A soft-fruit growers' co-operative needs a driverless battery carrier to take full crates from the pickers to the end of the polytunnel and bring empties back. Pickers now spend much of the day walking. The co-operative's own workshop will build 30 a year for member farms and repair them, so spares should be easy to get and the work should suit ordinary workshop tools.

The carrier runs on trodden soil, grass and gravel, in rain and irrigation spray. Some tunnels are closed at one end, so it must work equally well in both directions. It moves for about a third of a shift, loaded for half of that. People will grab whatever stands up from it, with about 50 N. A dead machine must be movable by hand or tow.

The crates are 600 × 400 mm and stack at 116 mm. Their feet measure 570 × 370 mm and are 11 mm deep. Farms have 48 V chargers.

| Need | Target or limit |
|---|---|
| Load | 12 crates, 500 kg in all |
| Speed, loaded, level | 1.5 m/s |
| Ramp, loaded | climb 10 % for 20 m, and hold |
| Length / height | 1750 / 1400 mm |
| Width, driving straight | 1000 mm |
| Height at which crates are set down | 700 mm |
| Full turn | within a 3.4 m circle |
| Stones and hoses passed over | 40 mm |
| Mass without crates (trailer lift) | 167 kg |
| Running time | 8 h |
| Battery change | one person, 1 minute, 15 kg a lift |
| Emergency stop (EN 60204-1) | from both ends, within 1.2 m; one fault must not defeat it |
| Parts and labour | €15,000 |

## Design

**Twelve crates in a narrow row**

The crates set the plan. Three stacks with their long sides along the machine need over 1800 mm, which is too long. Turned across it, at 408 mm pitch, they take 1216 mm. Two stacks of six would be shorter, but would lift the middle of the load from about 0.86 to 0.97 m above ground. I choose three stacks of four.

For loads I allow 190 kg for the machine, so 690 kg in all, or 6.8 kN. Each axle carries 3.4 kN. On rough ground one wheel can carry all of that, and this is my case for hubs, kingpins and frame.

The batteries hang low between the axles, with a flat electrical tray above them and the deck on top. Crates then stand at 621 mm. Batteries at the ends would lengthen the machine.

The deck is two 30 × 60 mm slotted aluminium rails on four short posts. Half the payload on one rail, with posts 962 mm apart, gives about 220 N m; over 8.7 cm³ that is 25 MPa. A welded deck would be no lighter to handle and harder to repair, while slot nuts let the workshop move or replace anything. Three folded 5052 plates, about 576 × 376 mm inside their flared lips, centre the crates' feet.

**Turning without tearing up the floor**

Skid steering needs no linkage, but it scrubs the soil at every turn. Steering the front axle alone, with the inner wheel at 29°, sweeps a circle of about 4.5 m. Steering both axles against each other at the same angle puts the machine's middle on a radius of 375/tan 29° + 277 = 953 mm, and the outer tyre sweeps 2.9 m. So all four wheels steer, and both ends share one axle frame.

A steering motor for each wheel would let the machine crab cleanly. The cost aim decides against it: one motor per axle moves a crank and two track rods. In a crab the two wheels of an axle then disagree by a few degrees, so I hold crabbing to 15° of crank.

Twisting a tyre takes about 0.7 × 1.7 kN × 33 mm = 39 N m, and rolling it round its kingpin, 115 mm away, about 19.6 N m more on soft soil, where rolling takes a tenth of the load. Through the linkage, two wheels ask 101 N m at the crank when straight and 111 N m at full lock. If the inner wheel carries the whole axle at lock, that becomes 174 N m, and about 220 if its tyre flattens. The worm gear motor gives 120 N m rated and 220 peak, so this last case has no margin and is to be tested. Its worm holds the angle without a brake. The controller steers only with the hubs free to roll.

**Drive inside the wheel**

A central motor would need a differential and shafts with joints that bend 29°. I put a motor in each rear hub, between the kingpins; the front hubs roll free. On the ramp the load needs 0.68 kN for the slope and, on firm ground, 0.34 kN for rolling, or 102 N m at each 400 mm wheel; soft soil makes it 136. A 4 N m motor through 25:1 at 95 % gives 95 N m rated; its 11 N m peak gives 261. So the ramp runs above rating, by up to 43 %, which is acceptable for 20 m. At 850 W and 4 N m the wheel turns at 81 rpm, or 1.7 m/s.

The hub housings are 6061, turned from billets, since 60 sets a year don't repay casting tools. Shafts are 42CrMo4. Wheels are bought 4.80/4.00-8 turf wheels on four studs.

Each knuckle turns in two spherical plain bearings, 257 mm apart. They forgive the misalignment of weldments. The upper one takes 3.4 kN axially against a 25 kN rating, and the wheel's offset puts 3.4 × 115/257 = 1.5 kN sideways on each. The lower pin slides in its bearing, so the two never fight over height. Seats are bored after welding.

**Standing on rough ground without springs**

A rocking axle would keep the wheels down, but its pivot would take the battery's space and add cost. I let the tyres cushion and make the frame bear the twist. At worst this is 3.4 kN × 392 mm = 1.3 kN m. The power tray, 2 mm 5052 shut by a lid with 34 screws, is the torsion box; 6 mm plates bonded in its corners spread the frame's screws. I estimate 150 MPa at its worst holes against a yield of 193, still to be tested.

The axle frames are laser-cut, folded and welded: 5 mm bulkhead, 10 mm beam and 8 mm belly plate in S355, lighter supports in S235. The belly plate's ends are the lower kingpin arms, hence its thickness. The battery housing's 4 mm floor joins the two belly plates. Two 8 mm dowels at each end, reamed through both at assembly, take the shear.

**Packs, stopping and wires**

One 4 kWh battery would weigh 26 kg, too much for one lift. Two 2 kWh packs weigh 13 kg each and slide out sideways on acetal guides, off blind-mate plugs. A combiner lets one be changed while the other runs the machine.

Both ends carry a lidar, a stereo camera, lamps, a stop button and a satellite antenna on a mast above the crates. The buttons lie in both channels of a safety relay. On a stop the drivers brake at 1.5 m/s²; 1.5 s later the relay drops two contactors in series and the hub brakes. Its speed monitor listens to the encoders of both drive hubs, and drops them without that delay if the machine runs too fast or doesn't slow on a stop. Those brakes hold 2 × 4 × 25/0.2 = 1000 N. A knob on each drive hub lifts its brake for towing, and its switch keeps the stop circuit open until it is turned back.

The tray and end boxes are sealed, but breathe through membrane vents, so that cooling under spray doesn't suck in water. Each hub cable hangs in a 320 mm loop between its gland and a clip. Antenna leads run inside the masts. Hubs and steering motors unplug under the tray.

**Building and mending it**

Hubs and knuckles are built on the bench and hung in the axle frames. Both frames are then screwed to the battery housing, squared and dowelled. Kingpins go in from above and below, so a knuckle comes out without disturbing the frame. Then come the tray, the deck as one piece, end boxes, masts, packs and wheels. The wheel shafts' hobbed splines and ground seats are beyond ordinary tools, so a supplier must be found.

**Where it stands against the brief**

- Load: twelve crates fit; 500 kg is met by calculation in the rails, 25 MPa against a yield of about 170, and the kingpins' bearings, 3.4 kN against 25. The hubs' shafts and wheel bearings are still to be worked out. The tray under twist, and a tyre with a whole axle's load on it, are to be tested.
- Speed: met, 1.5 m/s, to which the drivers are limited on the level for the sake of the emergency stop below; the motors could do 1.7.
- Ramp: climbing is met within peak torque, though not continuously. Holding is met in the brakes, 1000 N against 680. Both act on the rear wheels alone, so grip on wet grass is to be tested. With the mass centred about 0.7 m up, climbing needs 1.02/4.0 = 0.25 forwards but 1.02/2.77 = 0.37 backwards; if that isn't there, the front hubs need motors.
- Length and height: met, 1564 mm over the stop buttons and 1244 mm over the antennas.
- Width: met, 892 mm straight. At full lock the tyres reach beyond 1000 mm, so tight turns belong on the headland.
- Crate height: met for the lowest crates, 621 mm, but missed for those above them; the fourth of each stack is set down at 969 mm. To bring that one under 700 mm the crates would have to start at 700 − 348 = 352 mm, lower than the tyres' tops, so before release I must ask the co-operative whether the limit may apply to the lowest crates alone.
- Turn: met, 2.9 m.
- Stones: to be tested. The lower kingpin bosses end 52 mm above ground, and loaded tyres use up some of that; if it is over 12 mm, the bosses must be shortened. They are the price of wide-set bearings.
- Mass: missed. My estimate is about 190 kg: axle frames 32, hubs and knuckles 57, wheels 17, packs 26, the rest about 57. The aluminium tray and deck and the windows in the plates aren't enough. Both packs must come out before the trailer lift, which leaves 190 − 26 = 164 kg, to be confirmed on the scales; the co-operative must accept that before release.
- Running time: to be tested. 4 kWh, charged to 95 %, allows 475 W on average; I expect about 320 W.
- Battery change: 13 kg is met; the minute is to be tested.
- Grabbing: met in the masts, where 50 N at the antenna gives 16 MPa against 170; the glued antenna cups and the clamps' grip on the rail are to be tested.
- Emergency stop: two channels from both ends are met. Distance is 1.5²/(2 × 1.5) = 0.75 m by calculation, to be tested on wet ground. If the drivers' quick stop itself fails, hub brakes that waited for the relay's 1.5 s would stop the machine only after about 3 m. So the speed monitor drops contactors and brakes at once if either drive hub passes 1.6 m/s, or on a stop runs 0.1 m/s above the braking ramp. At 1000/690 = 1.45 m/s² the brakes then need 1.6²/(2 × 1.45) = 0.88 m, which leaves 0.2 s for monitor and brakes to act, to be tested with part loads too. Down the ramp a full load leaves them only 1000 − 680 = 320 N, or 0.46 m/s², so there the drivers keep to 0.8 m/s, from which the brakes need 0.7 m. The monitor trips there at 0.9 m/s, from which they need 0.9²/(2 × 0.46) = 0.88 m, and 0.3 s is left. It allows the higher speed only while the navigation computer reports a fall of less than 2 %, whose 0.14 kN the rolling resistance outweighs; so a faulty driver alone can't outrun the brakes. A 1000 N stop leaves trailing rear wheels 3.4 − 0.93 = 2.5 kN, so it takes a grip of 0.4; short of that, the front wheels need brakes.
- Cost: not costed. The single steering motor per axle, shared axle frames, stock profile and bought wheels serve it. Prices and hours must be added up against €15,000 before release.
- Moving it dead: the brakes lift by hand, but the worms lock the steering. A hand drive for them isn't in the model yet and must be added.

The spot I would watch first is the toe of the bulkhead's weld on the belly plate, where I estimate 285 MPa at peak drive. A weld toe bears about 100 MPa for two million cycles, so 285 allows 2 million × (100/285)³ = 86,000 swings from zero. Peaks that alternate between forwards and backwards double the swing and leave an eighth of that, about 11,000. The peaks in its life must be counted, and the plate thickened if there are more.

design.py (build123d, millimetres) builds the pieces and their assembly, and ends with product, the parts list, where each made piece names the folder of its shop programs. Its other words: bodies: what moves as one, the first standing still; joins: how the copies of a body hold; joints: a tree, each at 0 in the pose drawn; stops: copies that meet at the end of a range; loops: pins that close a linkage; couples: gears, screws, belts and cables; rolls: how it runs on the floor; cables: drawn only; order: each copy with the way it comes from, and how far; show: about six seconds of the product at work; along: threaded on before the wire is fixed; carries: the load of its use; yearly: how many are made in a year; spec: the ratings, loads, sizes and flows of such a product; drives: what moves each axis; tools: tool points with their payload; unit: two parts of one bought reducer or screw; tolerances: datums, sizes and fits that matter, by piece. Part 1 of 5:

FILE: design.py
"""Harvest carrier: a four-wheel-steered battery robot that carries twelve fruit crates. x across, y along (front at -y), z up.
Left and right are as seen from the front."""

import math

from build123d import *


# ---------------------------------------------------------------- Chassis
wheel_height = 200
axle_y = 375
kingpin_x = 277
sheet = 2  # covers, housing and trays
sheet_bend = 2
plate = 5  # frame
plate_bend = 6
edge_break = 0.3  # on all cut edges of sheet and plate: small pieces are tumbled, large blanks brushed
slab = 10  # beam, top plate and cranks
arm_plate = 12  # arms and feet of knuckles and hubs
clear = {3: 3.4, 4: 4.5, 5: 5.5, 6: 6.6, 8: 9, 10: 11}
cap_heads = {3: (5.5, 2.5), 4: (7, 3), 5: (8.5, 4), 6: (10, 5), 8: (13, 6), 10: (16, 8)}  # ISO 4762: head and key
countersink_d = 18  # ISO 10642 M8, where crank and arms pass under the beam
clinch_hole = {3: 4.2, 4: 5.4, 5: 6.4, 6: 8.7}
shaft_tight, bore_slip = 0.01, 0.02  # bearing seats m5, and G7 for a floating outer ring
bore_tight = dict(pivot=0.02, rotor=0.02, wheel=0.06)  # N7; the wheel bearing has the play for a tighter seat
dowel_d, dowel_hole = 8, 8.1
dowel_seat = dowel_d - 0.02

# ---------------------------------------------------------------- Deck: 30 x 60 slot-8 profile
profile_w, profile_h = 30, 60
slot_pitch = 30
core_d = 6.8
hollow_shape = [(3.9, 9), (8.4, 4.5), (12.8, 4.5)]
slot_shape = [(4.1, 0), (4.1, 2.2), (8.25, 2.2), (8.25, 4.6), (3.9, 9)]  # half width, depth
rail_x = 215
rail_top = 615
rail_under = rail_top - profile_h
rail_z = rail_top - profile_h / 2
rail_ends = (-772, 698)  # the longer end carries the lidar
rail_inside, rail_outside = rail_x - profile_w / 2, rail_x + profile_w / 2
cross_y = 485
post_y = 481
frame_top = 492
post_length = rail_under - frame_top
post_thread = 20
bracket_leg, bracket_wall, bracket_hole = 28, 4.5, 17
pad_size = (30, 372, 4)
crate_pitch = 408
carrier_size = (578, 378)  # lies within the crate's rim
carrier_lip, carrier_flare = 11, 30  # the lips lead the crate's foot in
carrier_hole = 305
carrier_screw_y = 85
carrier_small_holes = (86, 176)
carrier_z = rail_top + pad_size[2]
crate_size = (600, 400)
crate_rise, crate_foot, crate_floor = 116, 11, 8
punnet_size, punnet_taper = (112, 182, 92), 7

# ---------------------------------------------------------------- Axle frame: y from the axle toward the middle, z from the floor
beam_z = 316
beam_top = beam_z + slab
beam_half = 28
belly_top = 173
belly_t, belly_bend = 8, 10  # its ends are the lower kingpin arms, which take the drive and brake forces
arm_top = 84
belly_knees = (80, 166)
belly_back, belly_tongue, belly_end = 85, 64, 362
belly_screws = [(s * 45, y) for y in (281, 348) for s in (-1, 1)]
belly_dowels = [(s * 50, 297) for s in (-1, 1)]  # driven through belly plate and housing floor, they take the drive, brake and twist forces
bulkhead_face = -beam_half - plate
bulkhead_knee, bulkhead_lean = 350, 14
eye_x, eye_z = 96, 208
support_x = 236
support_top = frame_top - slab
support_flange = 36
support_span = (-77, 92)
support_foot = (-33, 37)
support_screws = [(217, -45), (217, 75)]
brace_x = 58
strut_x, strut_w = 152, 30
strut_top_y, strut_low_z = 268, 192
boss_d, boss_h, ear_r = 54, dict(upper=30, lower=32), 35
boss_play = 0.4
pivot_bearing = (25, 42, 16)  # spherical plain bearing GE 25, ISO 12240-1
pivot_ball, pivot_inner = 35.5, 20  # its inner ring's sphere and width
pivot_seal = (25, 35, 4)
pivot_groove = (1.85, 44.5)  # DIN 472; a circlip holds each bearing against its boss's shoulder
boss_lip = dict(upper=2, lower=7)  # the shoulder on the knuckle's side; the seats open outward
pivot_gap = 4  # between boss and knuckle; the lower pin slides 2 each way in its bearing, for the tolerance of the two weldments
pilot_bore, pilot_depth = dict(upper=30, lower=25), 2  # H7 counterbores that locate the pins in the knuckle
pin_play, pin_bore, kingpin_thread = 0.02, 10.5, 10
kingpin_washer = (pin_bore, 28, 4)  # DIN 6340
sensor_screw_r = 24
tray_bolts = [(s * 160, y) for s in (-1, 1) for y in (-48, 77)]  # M8, as near the tray's sides as a driver passes its lips

# ---------------------------------------------------------------- Steering
gear_y = 20
crank_reach = 145  # from the axle to the line of the rods
crank_pin_x = 62  # with the arms' pins, both wheels roll round one centre when the axles are steered against each other
arm_pin_x = -22  # from the kingpin
crank_lock = 27  # the inner wheel then stands at 29, the outer at 18
crab_lock = 15  # with the axles steered alike, the two wheels of an axle stay within 4 degrees of each other
crank_flank = ((31, 15), (crank_pin_x + 22, crank_reach - gear_y + 16))
stop_over, stop_reach = 2, 40  # the crank meets a screw's head so many degrees past its lock, so far along its flank
motor_lug = (80, -12, 8)  # place and height of the steering motor's outer foot
ball_rise, ball_reach = 25, 42
gear_screws = [(sx * 31, gear_y + sy * 27) for sx in (-1, 1) for sy in (-1, 1)]
crank_circle, crank_pilot, stud_hole = 38, 12.3, 10.2
rod_d = 16
rod_nut = 5
rod_length = kingpin_x + arm_pin_x - crank_pin_x - 2 * (ball_reach + rod_nut)
rod_thread, tommy_hole = 28, 6

# ---------------------------------------------------------------- Hubs: along the wheel's axis, outward from the kingpin
hub_flat = 100
case_d, case_back, case_front = 210, -77, -17
case_grooves, case_groove = (-73, -54, -47, -40, -25), (3, 202)
case_plug_angle, case_plug_z = 38, -44  # two screw plugs, so far round from the side that faces the middle of the robot
case_plugs = {14: (-11, 19, 1.5, 12, 6), 10: (12, 14, 1, 8, 5)}  # DIN 908; thread: place along the rim, head, pitch, length and key
case_plug_seat, case_plug_head, case_plug_runout = 100, 3, 5  # their holes are blind, and take the eye that the hub is lifted by
stator_d, stator_span = 140, (-64, -36)
rotor_bearing = (17, 35, 10)  # 6003
rotor_bearing_z = (-81, -28)
disc_spring, spring_gap = (22.4, 34.6, 0.5), 0.85  # behind the shield's bearing
spigot_d, spigot_end = 150, -9
ring_d, ring_span, ring_circle = 120, (-12, 34), 108
ring_dowel = (6, 16)  # three of them back up the grip of the ring's screws; one alone bears the reducer's peak reaction
ring_dowel_hole, ring_dowel_position = 6.2, 0.04  # in the ring, which its seat centres; and the zone about that seat in which the case's holes lie
gear_ratio = 25
cover_d = 196
shield_back, shield_boss, shield_spigot = -83, -89, -71
shield_circle, case_circle, cap_circle, brake_circle = 170, 174, 118, 68
cap_d, cap_bore, cap_back, cap_floor = 128, 108, -126, -122
cap_gland_z, cap_flat = -103, 61
brake_d, brake_back = 78, -111
release_z, release_thread, release_stem = -101, 12, 6  # the brake's hand release, in the cap's flat opposite the gland
switch_span, switch_size, switch_y = (4, 17), (7, 8), -42.5  # the release's switch stands beside its stem
wire_way = (45, 11)  # radius and bore
seal_groove = (2.7, 1.5)  # width and depth for a 2 mm cord
shield_seals = (-75.5, -87.5)
case_seal = -14.5
scallop_d, scallop_seat = 16, -5
arm_screws = [(x, s * 21) for x in (-63, -32) for s in (-1, 1)]
arm_dowels = [((arm_screws[0][0] + arm_screws[2][0]) / 2, y) for _, y in arm_screws[:2]]
wheel_bearing, wheel_bearing_z = (30, 60, 37), 58
clip_z = wheel_bearing_z + wheel_bearing[2]
clip_groove = (2.2, 63)  # DIN 472
nose_d, nose_end = 86, 106
lip_seal = (45, 60, 7)
flange_d, flange_span = 130, (116, 128)
pilot_d, pilot_end = 59.5, 134
stud_circle = 101.6  # 4 x 4 inch trailer wheel
stud_seat, stud_length = 12.5, 32  # reamed for the studs' knurl
nut_cone, nut_seat = (13.5, 60), 2  # the nuts' cone: its small end and angle, and how far the rim's sprung bosses hold it off the flange
spline_module, spline_teeth, spline_angle, spline_shift = 1, 26, 20, 0.5  # involute spline between shaft and flange
spline_start, spline_backlash = 113, 0.04
spline_neck = (12, 24.4, 2)  # the hob's run-out between the spline and the flange's seat: length, diameter and corner radius
shaft_thread, shaft_pitch, thread_relief = 22, 1.5, (4, 19.7)
hub_nut, hub_nut_flange = (32, 22), (45, 4)  # across flats and height; its flange lies on the wheel flange's face, and 250 N m give 55 kN
hex_af, hex_span = 27, (22, 50)
shaft_end = 160
sun_d, brake_seat_d, drive_flat = 14, 15, 5.5
rotor_shaft_span = (-108, 4)
face_z = 28
housing_screws = [(sx * 29, sy * 20) for sx in (-1, 1) for sy in (-1, 1)]  # in line with the windows of the knuckle's back
housing_pilot, housing_pilot_play = (54, 4), 0.3
knuckle_half = 45
knuckle_bolt = (-66, 45)
tyre_d, tyre_w, tyre_middle = 400, 108, 115
tread_rows, tread_pitch, tread_depth = 54, 24, 5
rim_w, rim_d, bead_d, rim_wall = 98, 224, 202, 2.5

# ---------------------------------------------------------------- Battery housing
housing_y = 118
housing_x = (-205, 192)
floor_t, floor_bend = 4, 4  # the floor is the keel between the two belly plates
floor_top = belly_top + floor_t
floor_lip = (88, 26)  # half width and height; water drains through the reliefs beside it
housing_flange = 24
housing_bolt_y = housing_y + 14
housing_bolt_x = (-140, 0, 140)
back_screw_y, back_screw_z = housing_y - 15, [198 + k * 70 for k in range(5)]
floor_screws = [(s * 30, 188) for s in (-1, 1)]
roof_half, roof_top = housing_y + 6, 510  # the back panel's top is bent in over the walls, and up against the tray's side
sponge, sponge_gap = 3, 2  # the seals of roof and door, free and squeezed
head_seal, head_squeeze = (5, 6), 2  # on top of the door; the tray's round lower edge squeezes it by 40 % at most and 28 % on average
door_x, door_foot, door_top = 211, belly_top - sheet - 1, 490
door_edge, door_lip = housing_x[1] + sponge_gap, 187  # where its side flanges end, and those at top and foot
sill_x, sill_half = 206, 106  # a pack is set down here
door_screws = [(s * 30, z) for s in (-1, 1) for z in (264, 405)]
door_pad = (90, 180, 12)
hinge_axis = (door_x - 6, housing_y + 4)  # near the door's corner, so that it opens square between the packs' path and a fully steered tyre
hinge_z = (275, 395)
hinge_rivets, hinge_rivet_z = (-24, -5), 16  # in the wall and in the door, from the pin; and from the hinge's middle
latch_z, latch_pin, keeper_x, latch_rivet = 432, (170, -housing_y - 11), 201, 13
keeper_ramp = (4, 7)  # how far it draws the door onto its seals, and its height
pack_y = 56
pack_size = (350, 104, 301)
pack_front = door_x - sheet - door_pad[2]
pack_z = floor_top + 8
guide_size = (340, 30, 12)
guide_nose = (30, 7, 1)  # the lead-in's length, its taper a side and the height at its tip
guide_tip, guide_screws = dict(floor=sill_x, tray=186), (-312, -58)
plug_z, plug_screw = 389, (77, 72)
radio_at, radio_lugs, radio_lug = (0, 408), (48, 54), (12, 3)
hub_lead_d = 11
lead_clip = (57, 348, 15)  # the screw of each hub cable's clip on the rear wall, and how far the cable leans toward the middle
lead_clip_size, lead_clip_reach = (14, 13), 14  # diameter and width; from its screw to the cable

# ---------------------------------------------------------------- Power tray
tray_x, tray_y, tray_top = 190, 450, 604
tray_floor = frame_top + sheet
tray_lip = 20
gasket, gasket_gap = 3, 2  # free and squeezed
spacer_d = 10  # rings in the gasket's holes set the squeeze
lip_screws = [(s * (tray_x - 13), k * 70) for s in (-1, 1) for k in range(-6, 7)]  # the lid shuts the tray into a box that takes the chassis' twist
end_screws = [((k - 1.5) * 90, 12 - tray_y) for k in range(4)]
doubler_t, doubler_x, doubler_y = 6, (143, tray_x - sheet - sheet_bend), (254, 438)  # in the tray's corners, they lead the frame's screws into its sides
lid_screws = lip_screws + [(s * x, s * y) for s in (1, -1) for x, y in end_screws]
panel_half, panel_span = 175, (497, rail_under - 1)
panel_z, panel_window = 530, (320, 38)  # its ends are round, as the tray's side carries the chassis' twist past them
panel_screws = [(k * 84, 504) for k in range(-2, 3)] + [(k * 84, 546) for k in (-2, 2)]
cover_y, cover_half, cover_span = -95, 130, (517, rail_under - 1)  # on the side opposite the control panel
cover_screws = [(cover_y + k * 81, 524) for k in (-1.5, -0.5, 0.5, 1.5)] + [(cover_y + k * 81, 546) for k in (-1.5, 1.5)]
cover_window, cover_window_z = (220, 17), 539.5  # the safety relay's lamps are read through it
display_at, display_cut = -118, (58, 30)
socket_at, socket_cut = 120, (68, 28)
isolator_at, key_at, reset_at = -60, -22, 62
breakers_at = [(y, panel_z + s * 10.5) for y in (8, 31) for s in (-1, 1)]
small_gland, large_gland = 12, 20
switch_d, switch_hole = 22, 22.3  # IEC 60947-5-1 mounting
# Plugs and sockets: thread in the wall, coupling thread and its pitch, the plug's diameter and length
connectors = dict(Small=(16, 12, 1, 15, 45), Large=(large_gland, 23, 1, 26, 58), Antenna=(small_gland, 11.1, 0.9, 14, 26))
socket_barrel, plug_seat, coupling = 12, 5, 8
sensor_sockets = [(sx * 156, sy * axle_y) for sx, sy in ((1, -1), (-1, -1), (-1, 1), (1, 1))]
steer_sockets = [(120, -228), (-120, 228)]
hub_sockets = [(-95, 162), (95, 162)]
radio_socket = (-156, 168)
sounder_at = (150, -185)
tray_vent = (85, 225)  # a membrane vent in the floor lets the sealed tray breathe as it warms and cools
pack_lead_x, grommet_hole = -170, 25
pack_cores = dict(plus=(6.5, (3, -4.5)), minus=(6.5, (3, 4.5)), data=(4, (-6, 0)))  # each lead's diameter and its hole in the grommet
loom_x, data_x, link_z = 0, -45, 528
# Units on the tray's floor: size, half the distance of their two screws, and where they stand
combiner = ((110, 140, 40), (40, 25), [(-57, 0)])
contactor = ((54, 72, 8), (0, 29), [(32, 0), (94, 0)])
chopper = ((80, 56, 30), (28, 0), [(65, -95)])
fuse_block = ((90, 50, 30), (35, 0), [(65, 95)])
safety_relay = ((114, 98, 45), (45, 20), [(-68, -172)])
steer_driver = ((100, 70, 30), (40, 0), [(0, -265), (0, 190)])
drive_driver = ((120, 150, 45), (45, 60), [(-75, 335), (75, 335)])
converter = ((74, 74, 32), (28, 0), [(-95, -360), (-95, -265)])
resistor = ((200, 60, 30), (110, 0), [(-32, -182)])  # hangs in the open under the floor
resistor_stand, resistor_glands = 10, [(112, -165), (112, -190)]  # for its lead, and for that of its thermal switch
stop_ramp, stop_delay = 1.5, 1.5  # m/s2 at which the drivers brake on a stop, and seconds until contactors and brakes drop
top_speed, trip_speed, trip_slack = (1.5, 0.8), (1.6, 0.9), 0.1  # m/s, on the level and downhill: the drivers' limit, and where contactors and brakes drop at once; and how far above the stop's ramp they do
board_size, board_at = (160, 100), (62, -360)
board_t, board_inset, board_hole, standoff_h = 1.6, 5, 3.2, 10
board_plugs = {"front loom": (-52, 38), "rear loom": (-16, 38), "contactor 1": (10, 38), "brake 1": (23, 38), "contactor 2": (36, 38), "brake 2": (49, 38), "sounder": (62, 38),
               "24 V": (-62, -38), "12 V": (-46, -38), "relay outputs": (-30, -38), "relay inputs": (-12, -38), "radio": (8, -38), "panel": (31, -38), "bus": (55, -38),
               "quick stop 1": (-38, 4), "quick stop 2": (-26, 4), "resistor": (-32, -10)}

# ---------------------------------------------------------------- End boxes: from the middle of the underside, face toward -y
box_shim = 2  # each side, between box and rail
box_size = (2 * (rail_inside - box_shim), 200, 96)
box_lid, box_wall = 22, 4
box_y, box_z = 635, 496  # the lid stays 5 clear of the crate plate
box_posts = [(sx * (box_size[0] / 2 - 12), sy * (box_size[1] / 2 - 12)) for sx in (-1, 1) for sy in (-1, 1)]
loom_socket, data_socket, box_vent = (-60, 80), (-110, 80), (60, 80)  # in the floor
box_fix_y = 35
box_fix_z = rail_z - slot_pitch / 2 - box_z
box_feet = [(sx * 160, y) for sx in (-1, 1) for y in (-50, 50)]
gear_plate, gear_plate_z = (345, 130), 10
stop_at = (-119, 62)
lamp_x, lamp_z, lamp_screw = 168, 52, 33
camera_z, camera_screw, blank_z = 33, 50, 60
lidar_gland_y = (55, 8)  # for its data lead and its supply lead
antenna_socket_x = -150
computer = ((130, 104, 50), (54, 35), [(85, 0)])
router = ((130, 104, 40), *computer[1:])
receiver = ((60, 50, 22), (22, 0), [(-118, 22)])
bridge_size, bridge_play = (122, 86), 1  # the computer's heat goes through a window in the front box's floor
sink_fins, fin_pitch, fin_size = 19, 12, (2.5, 24)  # into a sink under the box, whose fins lie along the way of travel
sink_x, sink_size = 49, ((sink_fins - 1) * fin_pitch + fin_size[0], 120, 6)
sink_screws = [(sink_x + sx * 7.5 * fin_pitch, sy * 52) for sx in (-1, 1) for sy in (-1, 1)]
end_board_size, end_board_at = (80, 84), (-35, 0)
end_board_plugs = {"loom": (-12, -33), "computer": (20, -33), "stop": (-20, 13), "left lamp": (0, 13), "right lamp": (20, 13), "receiver": (-20, 34), "camera": (0, 34), "lidar": (20, 34)}

# ---------------------------------------------------------------- Lidars and masts
lidar_at = (263, -663)
stub_length = 62
stub_cap = 6
lidar_holes = [(sx * 18, sy * 24) for sx in (-1, 1) for sy in (-1, 1)]
guard_r, guard_hole, guard_bolt_y = 50, 66, 25
mast_at = (-263, -652)
mast_d, mast_wall, mast_span = 38, 2, (548, 1196)
clamp_h, clamp_ear, clamp_base, clamp_d, clamp_slit = 26, 36, 8, 48, 3
clamp_reach = -mast_at[0] - rail_outside
clamp_pinch, clamp_lug = 31, (24, 39)  # the pinch screw from the mast's axis; the lug's width and reach
cup_z, cup_h = 1178, 44
antenna_circle, antenna_grip = 53, 11  # its screws pass outside the mast

UP = (Align.CENTER, Align.CENTER, Align.MIN)
DOWN = (Align.CENTER, Align.CENTER, Align.MAX)
CUT = Mode.SUBTRACT


# ================================================================ Sketches
def outline(points, radius=0, plane=Plane.XY):
    """A closed outline. Its corners have the given radius, or their own as a third number."""
    with BuildSketch(plane) as sketch:
        Polygon(*[p[:2] for p in points], align=None)
        for p in points:
            if r := p[2] if len(p) > 2 else radius:
                fillet(sketch.vertices().sort_by_distance((*p[:2], 0))[0], r)
    return sketch.sketch


def flipped(points):
    return [(-p[0], *p[1:]) for p in reversed(points)]


def both_sides(half):
    """The right half of an outline, and its mirror image."""
    return half + flipped([p for p in half if p[0]])


def folded(points, thickness, radius, plane):
    """The section of a bent sheet: one face runs through the points, the metal lies to their left."""
    ways = [(Vector(b) - Vector(a)).normalized() for a, b in zip(points, points[1:])]
    near, far = [], []
    for point, a, b in zip(points, [ways[0], *ways], [*ways, ways[-1]]):
        turn = a.cross(b).Z
        across = Vector(-a.Y - b.Y, a.X + b.X) * (thickness / (1 + a.dot(b)))
        radii = (0, 0) if abs(turn) < 1e-9 else (radius + thickness, radius) if turn > 0 else (radius, radius + thickness)
        near.append((*point, radii[0]))
        far.append((point[0] + across.X, point[1] + across.Y, radii[1]))
    return outline(near + far[::-1], plane=plane)


def turned(points):
    """Half the section of a round piece about Z, from (diameter, z). A third number is a chamfer there, or a radius if negative."""
    with BuildSketch(Plane.XZ) as sketch:
        Polygon(*[(p[0] / 2, p[1]) for p in points], align=None)
        for d, z, edge in [p for p in points if len(p) > 2]:
            corner = sketch.vertices().sort_by_distance((d / 2, z, 0))[0]
            chamfer(corner, edge) if edge > 0 else fillet(corner, -edge)
    return sketch.sketch


def band(inner, outer, z, width):
    return turned([(inner, z), (outer, z), (outer, z + width), (inner, z + width)])


def circle_of(diameter, count, start=0):
    return [(diameter / 2 * math.cos(a), diameter / 2 * math.sin(a)) for a in (math.radians(start + 360 * k / count) for k in range(count))]


def corners(size, inset, at=(0, 0)):
    return [(at[0] + sx * (size[0] / 2 - inset), at[1] + sy * (size[1] / 2 - inset)) for sx in (-1, 1) for sy in (-1, 1)]


def unit_screws(unit, at=(0, 0)):
    return [(at[0] + s * unit[1][0], at[1] + s * unit[1][1]) for s in (-1, 1)]


def all_screws(*units):
    return [p for unit in units for at in unit[2] for p in unit_screws(unit, at)]


def across_x(x):
    """A sketch plane at x, with (y, z) as its coordinates."""
    return Plane.YZ.offset(x)


def across_y(y):
    """A sketch plane at y, with (x, z) as its coordinates; it faces -y."""
    return Plane.XZ.offset(-y)


def level(z):
    return Plane.XY.offset(z)


def holes(points, diameter, plane=Plane.XY):
    with BuildSketch(plane) as sketch:
        with Locations(*points):
            Circle(diameter / 2)
    return sketch.sketch


def profile_hollow(play=0):
    return outline(both_sides([(x - play, s * (y - play)) for s in (-1, 1) for x, y in hollow_shape[::-s]]))


def profile_section():
    """30 x 60 profile with six 8 mm slots and two cores."""
    with BuildSketch() as sketch:
        RectangleRounded(profile_w, profile_h, 2)
        slot = outline(both_sides([(w, -depth) for w, depth in slot_shape]))
        with Locations(*[Location((0, s * profile_h / 2), 90 - s * 90) for s in (-1, 1)],
                       *[Location((sx * profile_w / 2, sy * slot_pitch / 2), -sx * 90) for sx in (-1, 1) for sy in (-1, 1)]):
            add(slot, mode=CUT)
        with GridLocations(0, slot_pitch, 1, 2):
            Circle(core_d / 2, mode=CUT)
        add(profile_hollow(), mode=CUT)
    return sketch.sketch


# ================================================================ Deck
cores = [(0, s * slot_pitch / 2) for s in (-1, 1)]
rail_holes = [(y, s * cross_y) for _, y in cores for s in (-1, 1)]


def make_rail():
    with BuildPart() as rail:
        extrude(profile_section().moved(Pos(Z=rail_ends[0])), rail_ends[1] - rail_ends[0])
        extrude(holes(rail_holes, clear[8], across_x(0)), profile_w, both=True, mode=CUT)
    return rail.part


def tapped_profile(length, ends):
    with BuildPart() as bar:
        extrude(profile_section(), length)
        for z, way in ((0, 1), (length, -1))[:ends]:
            extrude(holes(cores, 8, level(z)), way * post_thread, mode=CUT)
    return bar.part


def make_cross_member():
    return tapped_profile(2 * rail_inside, 2)


def make_post():
    return tapped_profile(post_length, 1)


stub_holes = [(y, lidar_at[0] - rail_outside + x) for x, y in lidar_holes]


def make_lidar_stub():
    with BuildPart() as stub:
        extrude(profile_section(), stub_length)
        extrude(holes(stub_holes, clear[3], across_x(0)), profile_w, both=True, mode=CUT)
    return stub.part


def make_stub_cap():
    with BuildPart() as cap:
        with BuildSketch():
            RectangleRounded(profile_w, profile_h, 2)
        extrude(amount=stub_cap)
        chamfer(cap.edges().group_by(Axis.Z)[-1], 0.8)
        extrude(profile_hollow(0.2), -5)
        chamfer(cap.edges().group_by(Axis.Z)[0], 0.6)
        extrude(holes(cores, 11), stub_cap, mode=CUT)
    return cap.part


def make_lidar_guard():
    back = rail_inside - lidar_at[0]
    with BuildPart() as guard:
        with BuildSketch():
            Circle(guard_r)
            add(outline([(back, -36, 6), (0, -guard_r), (0, guard_r), (back, 36, 6)]))
            Circle(guard_hole / 2, mode=CUT)
            with Locations((rail_x - lidar_at[0], 0)), GridLocations(0, 2 * guard_bolt_y, 1, 2):
                Circle(clear[6] / 2, mode=CUT)
        extrude(amount=plate)
    return guard.part


def make_crate_plate():
    x, y = carrier_size[0] / 2, carrier_size[1] / 2
    corner, flare = 22, carrier_lip * math.tan(math.radians(carrier_flare))
    lid_screw = (box_posts[-1][0], box_y - box_posts[-1][1] - crate_pitch)
    with BuildPart() as tray:
        for half, plane, length in ((x, Plane.XZ, y), (y, Plane.YZ, x)):
            extrude(folded([(-half - flare, carrier_lip), (-half, 0), (half, 0), (half + flare, carrier_lip)], sheet, sheet_bend, plane), length - corner, both=True)
        with BuildSketch():
            Circle(carrier_hole / 2)
            for (hole_x, hole_y), d in (((rail_x, carrier_screw_y), clear[6]), (carrier_small_holes, clear[6]), (lid_screw, 12)):  # the last pass the box lid's screws
                with GridLocations(2 * hole_x, 2 * hole_y, 2, 2):
                    Circle(d / 2)
        extrude(amount=sheet, mode=CUT)
    return tray.part


def make_plate_pad():
    with BuildPart() as pad:
        with BuildSketch():
            RectangleRounded(*pad_size[:2], 4)
            with GridLocations(0, 2 * carrier_screw_y, 1, 2):
                Circle(clear[6] / 2, mode=CUT)
        extrude(amount=pad_size[2])
    return pad.part


def make_mast():
    with BuildPart() as mast:
        revolve(band(mast_d - 2 * mast_wall, mast_d, 0, mast_span[1] - mast_span[0]))
    return mast.part


def clamp_outline():
    """The rail lies toward -y, the pinch lug toward +y."""
    foot, waist = -clamp_reach, clamp_d / 2
    return outline(both_sides([(clamp_ear + 9, foot, 1), (clamp_ear + 9, foot + clamp_base, 2), (waist, foot + clamp_base, 6.5), (waist, 13, 20), (clamp_lug[0] / 2, 22, 6.5), (clamp_lug[0] / 2, clamp_lug[1], 3)]))


def make_mast_clamp():
    with BuildPart() as clamp:
        extrude(clamp_outline(), clamp_h)
        with BuildSketch():
            Circle(mast_d / 2)
            Rectangle(clamp_slit, 2 * clamp_lug[1], align=(Align.CENTER, Align.MIN))
        extrude(amount=clamp_h, mode=CUT)
        extrude(holes([(s * clamp_ear, clamp_h / 2) for s in (-1, 1)], clear[6], across_y(-clamp_reach)), -clamp_base, mode=CUT)
        extrude(holes([(clamp_pinch, clamp_h / 2)], clear[6], across_x(0)), clamp_d, mode=CUT)
        extrude(holes([(clamp_pinch, clamp_h / 2)], 6, across_x(0)), -clamp_d, mode=CUT)
    return clamp.part


antenna_holes = circle_of(antenna_circle, 2, 90)


def make_antenna_cup():
    seat = mast_span[1] - cup_z
    spout = Plane((21, 14, 33), z_dir=(0.4, -0.65, -0.65))
    with BuildPart() as cup:
        revolve(turned([(0, cup_h), (0, cup_h - 5), (30, cup_h - 5), (30, seat), (mast_d + 0.4, seat), (mast_d + 0.4, 0, 0.8), (46, 0), (46, 19, -6), (62, 27, -6), (62, cup_h)]))
        extrude(holes([(0, 0)], 13, spout), 34)
        extrude(holes([(0, 0)], 7, spout.offset(34)), -8, mode=CUT)
        extrude(holes([(0, 0)], mast_d + 0.4), seat, mode=CUT)
        extrude(holes([(0, 0)], 30), cup_h - 5, mode=CUT)
        extrude(holes(antenna_holes, clear[3]), cup_h, mode=CUT)
        extrude(holes(antenna_holes, 6.2), cup_h - antenna_grip, mode=CUT)
        extrude(holes([(0, 0)], 11), cup_h, mode=CUT)
    return cup.part


# ================================================================ Axle frame
def bulkhead_blank():
    """The bulkhead before its upper half is bent outward."""
    edge = support_x - plate
    top = bulkhead_knee + (support_top - bulkhead_knee) / math.cos(math.radians(bulkhead_lean)) - 2.8
    shoulder, notch = top - 13, support_x - support_flange - 3
    with BuildSketch() as blank:
        add(outline(both_sides([(belly_knees[0], belly_top, belly_bend + 6), (belly_knees[1], arm_top, belly_bend + 1), (180, arm_top), (180, 90, 4), (136, 150, 40), (136, beam_z, 30),
                                (edge, beam_z), (edge, shoulder), (notch, shoulder, 3), (notch, top)])))
        for window in (outline(both_sides([(0, 283), (38, 226)]), 6), outline(both_sides([(0, 322), (92, top - 30)]), 9)):
            add(window, mode=CUT)
        for points, radius in (([(20, 292), (108, 292), (108, 222), (84, 222)], 8), ([(42, 335), (204, 335), (204, top - 40), (176, top - 26), (130, top - 26)], 10)):
            add([outline(points, radius), outline(flipped(points), radius)], mode=CUT)
        add(holes([(-eye_x, eye_z), (eye_x, eye_z), (0, 203)], clear[10]), mode=CUT)
        add(holes([(-42, 203), (42, 203)], 14), mode=CUT)
        add(holes([(0, 300), (-124, 303), (124, 303)], clear[6]), mode=CUT)
        add(holes(both_sides([(30, 299), (196, 326), (218, 335)]), clear[5]), mode=CUT)
    return blank.sketch


def make_bulkhead():
    blank = bulkhead_blank()
    knee = Axis((0, bulkhead_face - plate_bend, bulkhead_knee), (1, 0, 0))
    upright = across_y(bulkhead_face)
    with BuildPart() as bulkhead:
        with BuildSketch(upright):
            add(blank)
            Rectangle(4 * support_x, bulkhead_knee, align=(Align.CENTER, Align.MIN), mode=Mode.INTERSECT)
        extrude(amount=-plate)
        revolve(bulkhead.faces().filter_by(Plane.XY).group_by(Axis.Z)[-1], knee, bulkhead_lean)
        with BuildSketch(Location(knee.position) * Rot(X=bulkhead_lean) * Location(-knee.position) * upright.location):
            add(blank)
            Rectangle(4 * support_x, bulkhead_knee, align=(Align.CENTER, Align.MIN), mode=CUT)
        extrude(amount=-plate)
    return bulkhead.part


kingpins = [(s * kingpin_x, 0) for s in (-1, 1)]


def stop_screw_at():
    """Where the head of an M10 screw touches the crank's flank just past its lock."""
    root, tip = (Vector(p) for p in crank_flank)
    way = (tip - root).normalized()
    centre = (root + way * stop_reach + Vector(way.Y, -way.X) * cap_heads[10][0] / 2).rotate(Axis.Z, -crank_lock - stop_over)
    return round(centre.X, 1), round(centre.Y + gear_y, 1)


stop_screws = both_sides([stop_screw_at()])
lug_screw = (motor_lug[0], gear_y + motor_lug[1])


def make_beam():
    with BuildPart() as beam:
        with BuildSketch(level(beam_z)):
            add(outline(both_sides([(support_x + 4, -beam_half, 0), (kingpin_x, -ear_r, 0), (kingpin_x, ear_r, 0), (support_x, support_foot[1] + 3), (support_x - 25, support_foot[1] + 3),
                                    (160, beam_half - 6, 30), (110, beam_half - 6), (56, 68)]), 12))
            add(holes(kingpins, 2 * ear_r))
            add(holes(kingpins, boss_d + boss_play), mode=CUT)
            add(holes([(0, gear_y)], 58), mode=CUT)
            add(holes(stop_screws, 10), mode=CUT)
            add(holes([lug_screw], 8), mode=CUT)
        extrude(amount=slab)
        with Locations(*[Pos(x, y, beam_z) * Rot(X=180) for x, y in gear_screws]):
            CounterSinkHole(clear[8] / 2, countersink_d / 2, counter_sink_angle=90)
    return beam.part


def make_belly_plate():
    ramp = Vector(belly_knees[1] - belly_knees[0], 0, arm_top - belly_top)
    hat = [(kingpin_x + ear_r, arm_top), (belly_knees[1], arm_top), (belly_knees[0], belly_top)]
    with BuildPart() as belly:
        extrude(folded(hat + flipped(hat), belly_t, belly_bend, across_y(-ear_r - 5)), -belly_end - ear_r - 5)
        with BuildSketch():
            add(outline(both_sides([(kingpin_x - 10, bulkhead_face), (kingpin_x + 11, ear_r - 2), (belly_knees[1] + 25, belly_back, 10), (belly_tongue, belly_back, 8), (belly_tongue, belly_end, 12)])))
            add(holes(kingpins, 2 * ear_r))
            add(holes(kingpins, boss_d + boss_play), mode=CUT)
            lightening = [(190, -12), (238, -12), (232, 28), (190, 56)]
            add([outline(lightening, 7), outline(flipped(lightening), 7)], mode=CUT)
            add([outline(both_sides([(42, -16), (42, 130)]), 14), outline(both_sides([(40, 150), (22, 250)]), 14), outline(both_sides([(28, 270), (28, 344)]), 14)], mode=CUT)
            add(holes(belly_screws, clear[6]), mode=CUT)
            add(holes(belly_dowels, dowel_seat), mode=CUT)
        extrude(amount=2 * belly_top, mode=Mode.INTERSECT)
        for s in (-1, 1):
            slope = Plane((s * sum(belly_knees) / 2, 0, (belly_top + arm_top) / 2), x_dir=(0, 1, 0), z_dir=(-s * ramp.Z, 0, ramp.X))
            extrude(outline([(-2, -30), (52, -30), (52, 30), (-2, 30)], 18, slope), belly_t + 1, both=True, mode=CUT)
    return belly.part


def make_side_support():
    """Drawn for the right side; the left one is its mirror image."""
    shoulder = support_top - 20
    with BuildPart() as support:
        extrude(folded([(support_x, beam_top), (support_x, support_top), (support_x - support_flange, support_top)], plate, plate_bend, across_y(support_span[0])), support_span[0] - support_span[1])
        with BuildSketch(across_x(0)):
            Polygon((support_foot[0], beam_top), (support_foot[1], beam_top), (support_span[1], shoulder), (support_span[1], frame_top), (support_span[0], frame_top), (support_span[0], shoulder), align=None)
            add(outline([(-9, 342), (15, 342), (62, shoulder - 8), (-46, shoulder - 8)], 9), mode=CUT)
        extrude(amount=kingpin_x, mode=Mode.INTERSECT)
        extrude(holes(support_screws, clear[6], level(support_top)), -plate, mode=CUT)
    return support.part


def make_left_support():
    with BuildPart() as support:
        add(make_side_support())
        mirror(about=Plane.YZ, mode=Mode.REPLACE)
    return support.part


def make_brace():
    tip = axle_y - housing_y - 6
    with BuildPart() as brace:
        extrude(outline([(-beam_half, belly_top), (tip, belly_top), (tip, belly_top + 14, 4), (20, 248, 20), (-beam_half, 248)], plane=Plane.YZ), plate / 2, both=True)
        extrude(outline([(-6, 191), (170, 191, 4), (18, 232), (-6, 232)], 8, Plane.YZ), plate, both=True, mode=CUT)
    return brace.part


pivot_bore = pivot_bearing[1] - bore_tight["pivot"]
pivot_clip_z = {end: lip + pivot_bearing[2] for end, lip in boss_lip.items()}
pivot_middle = {end: pivot_gap + lip + pivot_bearing[2] / 2 for end, lip in boss_lip.items()}  # from the knuckle's face


def boss_section(end, stock=0):
    bore, lead_in = pivot_bore - 2 * stock, 0.5 + stock
    return turned([(pivot_seal[1], 0, 0.5), (boss_d, 0, 0.5), (boss_d, boss_h[end], 0.5), (bore, boss_h[end], lead_in), (bore, boss_lip[end]), (pivot_seal[1], boss_lip[end])])


def make_lower_boss():
    with BuildPart() as boss:
        revolve(boss_section("lower"))
        revolve(band(pivot_bore, pivot_groove[1], pivot_clip_z["lower"], pivot_groove[0]), mode=CUT)
    return boss.part


sensor_thread = 8


def make_upper_boss():
    with BuildPart() as boss:
        revolve(boss_section("upper"))
        revolve(band(pivot_bore, pivot_groove[1], pivot_clip_z["upper"], pivot_groove[0]), mode=CUT)
        extrude(holes(circle_of(2 * sensor_screw_r, 2, 90), 3, level(boss_h["upper"])), -sensor_thread, mode=CUT)
    return boss.part


sleeve_collar, pivot_top = (pivot_middle["upper"] + s * pivot_inner / 2 for s in (-1, 1))
pin_end = pivot_middle["lower"] + pivot_inner / 2
pin_screw_seat, pin_recess = pin_end - 11, 17


def sleeve_section():
    """The upper kingpin: its collar stands in the knuckle's counterbore and carries the wheel's load into the bearing."""
    collar, seat, end = pilot_bore["upper"] - pin_play, pivot_bearing[0] + shaft_tight, pivot_top - 0.2
    return turned([(pin_bore, -pilot_depth), (collar, -pilot_depth, 0.3), (collar, sleeve_collar), (seat, sleeve_collar), (seat, end, 0.5), (pin_bore, end)])


def make_pivot_sleeve():
    with BuildPart() as sleeve:
        revolve(sleeve_section())
    return sleeve.part


def lower_pin_section():
    d = pilot_bore["lower"] - pin_play
    return turned([(pin_bore, -pilot_depth), (d, -pilot_depth, 0.3), (d, pin_end, 0.5), (pin_recess, pin_end), (pin_recess, pin_screw_seat), (pin_bore, pin_screw_seat)])


def make_lower_pin():
    with BuildPart() as pin:
        revolve(lower_pin_section())
    return pin.part


post_screws = [(sx * rail_x, axle_y - post_y + y) for sx in (-1, 1) for _, y in cores]
top_screws = [(s * x, y) for s in (-1, 1) for x, y in support_screws]


def make_top_plate():
    front, back, inner = axle_y - post_y - profile_h / 2, support_span[1], rail_inside - 4
    with BuildPart() as top:
        with BuildSketch(level(support_top)):
            add(outline(both_sides([(inner, -74, 8), (inner, front), (support_x - 2, front), (support_x - 2, back)]), 4))
            add(outline(both_sides([(inner, -37), (inner, 62)]), 10), mode=CUT)
            add(holes(post_screws, clear[8]), mode=CUT)
            add(holes(top_screws, clear[6]), mode=CUT)
            add(holes(tray_bolts, 8), mode=CUT)
        extrude(amount=slab)
    return top.part


def make_strut():
    """Drawn for the front end, at x = 0."""
    line = [(-housing_y, strut_low_z - 14), (-housing_y, strut_low_z + 24), (20 - strut_top_y, frame_top), (-strut_top_y - 13, frame_top)]
    with BuildPart() as strut:
        extrude(folded(line, plate, plate_bend, Plane.YZ), strut_w / 2, both=True)
        extrude(holes([(0, -strut_top_y)], clear[6], level(frame_top)), -plate, mode=CUT)
        extrude(holes([(0, strut_low_z)], clear[6], across_y(-housing_y)), plate, mode=CUT)
    return strut.part


# ================================================================ Knuckles and steering: x outward from the kingpin, y toward the middle
def arm_outline(back, front):
    tip = 16
    with BuildSketch() as arm:
        add(outline([(back, -knuckle_half, 4), (front, -knuckle_half, 4), (front, knuckle_half, 4), (arm_pin_x + tip, crank_reach + tip, 13), (arm_pin_x - tip, crank_reach + tip, 13), (back, knuckle_half, 4)]))
        add(outline([(-52, 48), (front - 26, 48), (arm_pin_x, 122, 5)], 7), mode=CUT)
        add(holes([(arm_pin_x, crank_reach)], stud_hole), mode=CUT)
    return arm.sketch


def pivot_plate(sketch, end, on_hub=False):
    """An arm or a foot, its outer face up, with the kingpin's thread and counterbore."""
    with BuildPart() as arm:
        extrude(sketch, arm_plate)
        with Locations((0, 0, arm_plate)):
            CounterBoreHole(kingpin_thread / 2, pilot_bore[end] / 2, pilot_depth)
        if on_hub:
            with Locations(*[(x, y, arm_plate) for x, y in arm_screws]):
                CounterSinkHole(clear[8] / 2, countersink_d / 2, counter_sink_angle=90)
            extrude(holes(arm_dowels, dowel_hole), arm_plate, mode=CUT)
    return arm.part


knuckle_span = (case_back - 6, face_z + slab + 6)


def make_knuckle_top():
    return pivot_plate(arm_outline(*knuckle_span), "upper")


def make_left_knuckle_top():
    with BuildPart() as top:
        add(make_knuckle_top())
        mirror(about=Plane.XZ, mode=Mode.REPLACE)
    return top.part


def make_knuckle_foot():
    with BuildSketch() as foot:
        add(outline([(x, s * knuckle_half) for x, s in zip(knuckle_span + knuckle_span[::-1], (-1, -1, 1, 1))], 4))
        add(outline([(-58, -24), (-26, -24), (-26, 24), (-58, 24)], 10), mode=CUT)
    return pivot_plate(foot.sketch, "lower")


def make_knuckle_back():
    half = knuckle_half - 5
    with BuildPart() as back:
        with BuildSketch(across_x(case_back)):
            add(outline(both_sides([(half, -hub_flat, 0), (85, -55), (85, 62), (half, hub_flat, 0)]), 15))
            window = [(12, -76), (64, -44), (64, 22), (12, -20)]
            add([outline(window, 7), outline(flipped(window), 7), outline(both_sides([(0, 0), (42, 44), (28, 78)]), 7)], mode=CUT)
            add(holes([(s * knuckle_bolt[0], knuckle_bolt[1]) for s in (-1, 1)], clear[10]), mode=CUT)
            add(holes(both_sides([(75, -12), (68, -58)]), clear[8]), mode=CUT)
        extrude(amount=plate)
    return back.part


def make_knuckle_face():
    half = knuckle_half - 5
    with BuildPart() as face:
        with BuildSketch(across_x(face_z)):
            add(outline(both_sides([(half, -hub_flat, 0), (50, 0, 100), (half, hub_flat, 0)])))
            Circle((housing_pilot[0] + housing_pilot_play) / 2, mode=CUT)
            add(holes([(y, z) for z, y in housing_screws], clear[8]), mode=CUT)
        extrude(amount=slab)
    return face.part


def make_hub_arm():
    return pivot_plate(arm_outline(case_back, 22), "upper", on_hub=True)


def make_right_hub_arm():
    with BuildPart() as arm:
        add(make_hub_arm())
        mirror(about=Plane.XZ, mode=Mode.REPLACE)
    return arm.part


def make_hub_foot():
    return pivot_plate(outline([(case_back, -33), (-15, -33), (22, -20), (22, 20), (-15, 33), (case_back, 33)], 8), "lower", on_hub=True)


crank_pins = [(s * crank_pin_x, crank_reach - gear_y) for s in (-1, 1)]
drive_pins = circle_of(crank_circle, 2)


def make_crank():
    reach = crank_reach - gear_y
    with BuildPart() as crank:
        with BuildSketch():
            add(outline(both_sides([(crank_flank[0][0], -31, 28), (*crank_flank[0], 40), (*crank_flank[1], 14)])))
            add(outline(both_sides([(20, 42), (crank_pin_x - 10, reach - 6)]), 10), mode=CUT)
            add(holes(crank_pins, stud_hole), mode=CUT)
            add(holes(circle_of(crank_circle, 4, 45), clear[8]), mode=CUT)
            add(holes(drive_pins, dowel_hole), mode=CUT)
            Circle(crank_pilot / 2, mode=CUT)
        extrude(amount=slab)
    return crank.part


def rod_section():
    return turned([(0, 0), (rod_d, 0, 1), (rod_d, rod_length, 1), (0, rod_length)])


def make_track_rod():
    """A turnbuckle: the thread at z = 0 is left-handed."""
    with BuildPart() as rod:
        revolve(rod_section())
        with Locations(Plane.XY.offset(rod_length), -Plane.XY):
            Hole(10 / 2, rod_thread)
        extrude(holes([(0, rod_length / 2)], tommy_hole, across_x(0)), rod_d, both=True, mode=CUT)
    return rod.part


# ================================================================ Hubs: z along the wheel's axis, y toward the middle of the robot
fit, spigot_fit = 0.04, 0.1  # taken off shafts and off spigots
case_threads = dict(shield=13, case=16, ring=12, arm=20)
dowel_depth = 12
ring_dowels, ring_dowel_seat, ring_dowel_depth = circle_of(ring_circle, 3, 30), ring_dowel[0] - 0.02, 11
rotor_bore, wheel_bore = rotor_bearing[1] - bore_tight["rotor"], wheel_bearing[1] - bore_tight["wheel"]


def motor_case_section():
    web = rotor_bearing_z[1]
    return turned([(stator_d, case_back, 1), (case_d, case_back, 2), (case_d, case_front, 2), (spigot_d - spigot_fit, case_front), (spigot_d - spigot_fit, spigot_end, 1), (ring_d, spigot_end, 0.5), (ring_d, ring_span[0]),
                   (29, ring_span[0]), (29, web + rotor_bearing[2]), (rotor_bore, web + rotor_bearing[2]), (rotor_bore, web, 0.5), (132, web), (132, stator_span[1]), (stator_d, stator_span[1])])

case_plug_plane = Plane(Rot(Z=-case_plug_angle) * Location(Plane((0, case_plug_seat, case_plug_z), x_dir=(-1, 0, 0), z_dir=(0, 1, 0))))
case_plug_room = 2


def make_motor_case():
    with BuildPart() as case:
        revolve(motor_case_section())
        for z in case_grooves:
            revolve(band(case_groove[1], case_d, z, case_groove[0]), mode=CUT)
        revolve(band(spigot_d - 2 * seal_groove[1], spigot_d, case_seal, seal_groove[0]), mode=CUT)
        for s in (-1, 1):
            extrude(holes([(0, 0)], 2 * case_d, across_x(s * hub_flat)), s * case_d, mode=CUT)
            extrude(holes([(y, z) for z, y in arm_screws], 8, across_x(s * hub_flat)), -s * case_threads["arm"], mode=CUT)
            extrude(holes([(y, z) for z, y in arm_dowels], dowel_seat, across_x(s * hub_flat)), -s * dowel_depth, mode=CUT)
        extrude(holes(circle_of(shield_circle, 6), 5, level(case_back)), case_threads["shield"], mode=CUT)
        extrude(holes(circle_of(case_circle, 8), 6, level(case_front)), -case_threads["case"], mode=CUT)
        extrude(holes(circle_of(ring_circle, 6), 5, level(ring_span[0])), -case_threads["ring"], mode=CUT)
        extrude(holes(ring_dowels, ring_dowel_seat, level(ring_span[0])), -ring_dowel_depth, mode=CUT)
        for d, (x, head, _, length, _) in case_plugs.items():
            extrude(holes([(x, 0)], head + case_plug_room, case_plug_plane), case_d / 2, mode=CUT)
            extrude(holes([(x, 0)], d, case_plug_plane), -length - case_plug_runout, mode=CUT)
    return case.part


def nose(bore):
    """The wheel bearing's seat, from the outside round to the bore behind its shoulder."""
    return [(nose_d, nose_end, 2), (wheel_bore, nose_end, 1), (wheel_bore, wheel_bearing_z), (bore, wheel_bearing_z)]


def gear_case_section():
    room = ring_span[1] + 7
    return turned([(spigot_d, case_front, 1), (cover_d, case_front, 1), (cover_d, 0, -20), (156, 47, -45), (nose_d, 62, -8), *nose(52), (52, room), (128, room), (128, spigot_end + 1), (spigot_d, spigot_end + 1)])


def make_gear_case():
    with BuildPart() as case:
        revolve(gear_case_section())
        revolve(band(wheel_bore, clip_groove[1], clip_z, clip_groove[0]), mode=CUT)
        with BuildSketch(level(scallop_seat)):
            with PolarLocations(case_circle / 2 + scallop_d, 8):
                SlotCenterToCenter(2 * scallop_d, scallop_d)
        extrude(amount=nose_end, mode=CUT)
        extrude(holes(circle_of(case_circle, 8), clear[6], level(case_front)), nose_end, mode=CUT)
    return case.part


housing_thread = 14


def bearing_housing_section():
    foot, (pilot, depth) = face_z + slab, housing_pilot
    return turned([(48, foot - depth), (pilot, foot - depth, 0.8), (pilot, foot), (nose_d, foot, 1), *nose(48)])


def make_bearing_housing():
    with BuildPart() as housing:
        revolve(bearing_housing_section())
        revolve(band(wheel_bore, clip_groove[1], clip_z, clip_groove[0]), mode=CUT)
        extrude(holes(housing_screws, 8, level(face_z + slab)), housing_thread, mode=CUT)
    return housing.part


brake_thread, cap_thread = 12, 9.5  # blind, so that they don't pass the O-rings by
brake_screws = circle_of(brake_circle, 3)
shield_hole, spring_seat = 20, rotor_bearing_z[0] - spring_gap


def end_shield_section():
    seat = rotor_bearing[1] + bore_slip
    return turned([(shield_hole, shield_boss), (cap_bore - spigot_fit, shield_boss, 0.8), (cap_bore - spigot_fit, shield_back), (cover_d, shield_back, 2), (cover_d, case_back), (stator_d - spigot_fit, case_back),
                   (stator_d - spigot_fit, shield_spigot, 0.8), (seat, shield_spigot, 0.5), (seat, spring_seat), (shield_hole, spring_seat)])


def make_end_shield():
    with BuildPart() as shield:
        revolve(end_shield_section())
        for d, z in zip((stator_d, cap_bore), shield_seals):
            revolve(band(d - 2 * seal_groove[1], d, z, seal_groove[0]), mode=CUT)
        extrude(holes(circle_of(shield_circle, 6), clear[5], level(shield_back)), case_back - shield_back, mode=CUT)
        extrude(holes(circle_of(cap_circle, 4, 45), 5, level(shield_back)), cap_thread, mode=CUT)
        extrude(holes(brake_screws, 4, level(shield_boss)), brake_thread, mode=CUT)
        extrude(holes([(0, wire_way[0])], wire_way[1], level(shield_boss)), shield_spigot - shield_boss, mode=CUT)
    return shield.part


def brake_cap_section():
    return turned([(0, cap_back), (cap_d, cap_back, 1), (cap_d, shield_back, 0.5), (cap_bore, shield_back, 1), (cap_bore, cap_floor, 2), (0, cap_floor)])


def make_brake_cap():
    with BuildPart() as cap:
        revolve(brake_cap_section())
        for s, z, thread in ((1, cap_gland_z, large_gland), (-1, release_z, release_thread)):
            extrude(holes([(0, 0)], 4 * cap_d, across_y(s * cap_flat)), -s * cap_d, mode=CUT)
            extrude(holes([(0, z)], thread, across_y(s * cap_flat)), s * cap_flat / 2, mode=CUT)
        extrude(holes(circle_of(cap_circle, 4, 45), clear[5], level(cap_back)), shield_back - cap_back, mode=CUT)
    return cap.part


rotor_seat, wheel_seat, flange_seat = rotor_bearing[0] + shaft_tight, wheel_bearing[0] + shaft_tight, wheel_bearing[0] - 0.03  # ground


def rotor_shaft_section(stock=0):
    (back, front), (inner, outer), seat, width = rotor_shaft_span, rotor_bearing_z, rotor_seat + 2 * stock, rotor_bearing[2]
    return turned([(0, back), (brake_seat_d - fit, back, 0.5), (brake_seat_d - fit, inner - 1), (seat, inner - 1, 0.5), (seat, inner + width), (21, inner + width), (21, -68), (30 - fit, -68, 1), (30 - fit, stator_span[1]),
                   (35, stator_span[1]), (35, -32), (21, -32), (21, outer), (seat, outer), (seat, outer + width + 1, 0.5), (sun_d - fit, outer + width + 1), (sun_d - fit, front, 0.5), (0, front)])


rotor_flats = ((rotor_shaft_span[0], -88), (-12, rotor_shaft_span[1]))


def make_rotor_shaft():
    with BuildPart() as shaft:
        revolve(rotor_shaft_section())
        for start, end in rotor_flats:
            with Locations((drive_flat - fit, 0, start)):
                Box(sun_d, 2 * sun_d, end - start, align=(Align.MIN, Align.CENTER, Align.MIN), mode=CUT)
    return shaft.part


shaft_shoulder, neck_z = pilot_end - 3, spline_start - spline_neck[0]
spline_d = spline_module * (spline_teeth + 2 * spline_shift)
shaft_spline = (spline_d - 2.5 * spline_module, spline_d + 2 * spline_module)  # smaller and larger diameter
flange_spline = (spline_d - 1.5 * spline_module, spline_d + 2.3 * spline_module)


def spline_outline(diameters, backlash=0, plane=Plane.XY):
    """Involute teeth between two diameters; the first lies on the x axis."""
    (root, tip), pitch_d, angle = diameters, spline_module * spline_teeth, math.radians(spline_angle)
    base, thickness = pitch_d * math.cos(angle), spline_module * (math.pi / 2 + 2 * spline_shift * math.tan(angle)) - backlash
    involute = lambda d: math.tan(math.acos(base / d)) - math.acos(base / d)
    half = lambda d: math.degrees(thickness / pitch_d + involute(pitch_d) - involute(d))
    flank = lambda turn, side: [Vector(d / 2, 0).rotate(Axis.Z, turn + side * half(d)) for d in (root, (root + tip) / 2, tip)]
    step = 360 / spline_teeth
    with BuildSketch(plane) as teeth:
        with BuildLine():
            for turn in (k * step for k in range(spline_teeth)):
                rising, falling, following = flank(turn, -1), flank(turn, 1), flank(turn + step, -1)
                ThreePointArc(*rising)
                RadiusArc(rising[-1], falling[-1], -tip / 2)
                ThreePointArc(*falling[::-1])
                RadiusArc(falling[0], following[0], -root / 2)
        make_face()
    return teeth.sketch


def wheel_shaft_section(stock=0):
    seat, slip, tip = wheel_seat + 2 * stock, flange_seat + 2 * stock, shaft_spline[1]
    return turned([(0, hex_span[0]), (32, hex_span[0], 1), (32, hex_span[1]), (38, hex_span[1]), (38, wheel_bearing_z), (seat, wheel_bearing_z), (seat, clip_z - 2), (slip, clip_z - 1), (slip, neck_z + 1),
                   (tip, neck_z + 3), (tip, shaft_shoulder, 1), (shaft_thread, shaft_shoulder), (shaft_thread, shaft_end, shaft_pitch), (0, shaft_end)])


def hex_outline(plane):
    with BuildSketch(plane) as hexagon:
        RegularPolygon((hex_af - 0.1) / 2, 6, major_radius=False)
    return hexagon.sketch


def make_wheel_shaft():
    with BuildPart() as shaft:
        revolve(wheel_shaft_section())
        revolve(band(thread_relief[1], shaft_thread, shaft_shoulder, thread_relief[0]), mode=CUT)
        with BuildSketch(level(hex_span[0])):
            Circle(hex_af)
            add(hex_outline(Plane.XY), mode=CUT)
        extrude(amount=hex_span[1] - hex_span[0], mode=CUT)
        _, neck, corner = spline_neck
        revolve(turned([(neck, neck_z, -corner), (2 * neck, neck_z), (2 * neck, spline_start), (neck, spline_start, -corner)]), mode=CUT)
        with BuildSketch(level(neck_z + corner)):
            Circle(flange_seat)
            add(spline_outline(shaft_spline, spline_backlash), mode=CUT)
        extrude(amount=shaft_shoulder - neck_z - corner, mode=CUT)
    return shaft.part


studs = circle_of(stud_circle, 4, 45)


def wheel_flange_section():
    bore, minor = wheel_bearing[0], flange_spline[0]
    return turned([(bore, clip_z, 0.5), (lip_seal[0], clip_z, 2), (lip_seal[0], flange_span[0]), (flange_d, flange_span[0], 1), (flange_d, flange_span[1], 1), (pilot_d, flange_span[1]), (pilot_d, pilot_end, 1),
                   (minor, pilot_end, 0.5), (minor, spline_start), (bore, spline_start - 2)])


def make_wheel_flange():
    with BuildPart() as flange:
        revolve(wheel_flange_section())
        with BuildSketch(level(clip_z)):
            add(spline_outline(flange_spline))
            add(holes(studs, stud_seat))
        extrude(amount=pilot_end - clip_z, mode=CUT)
    return flange.part


# ================================================================ Battery housing
rivet_hole = 4.1
hinge_holes = [[(hinge_axis[0] + x, z + k * hinge_rivet_z) for z in hinge_z for k in (-1, 1)] for x in hinge_rivets]
latch_holes = [[(x, latch_z + k * latch_rivet) for k in (-1, 1)] for x in (latch_pin[0], keeper_x)]
guide_holes = {name: [(tip + x, s * pack_y) for s in (-1, 1) for x in guide_screws] for name, tip in guide_tip.items()}
belly_nuts = [(x, s * (y - axle_y)) for s in (1, -1) for x, y in belly_screws]
floor_dowels = [(x, s * (y - axle_y)) for s in (1, -1) for x, y in belly_dowels]
clip_screws = [(s * lead_clip[0], lead_clip[1]) for s in (-1, 1)]
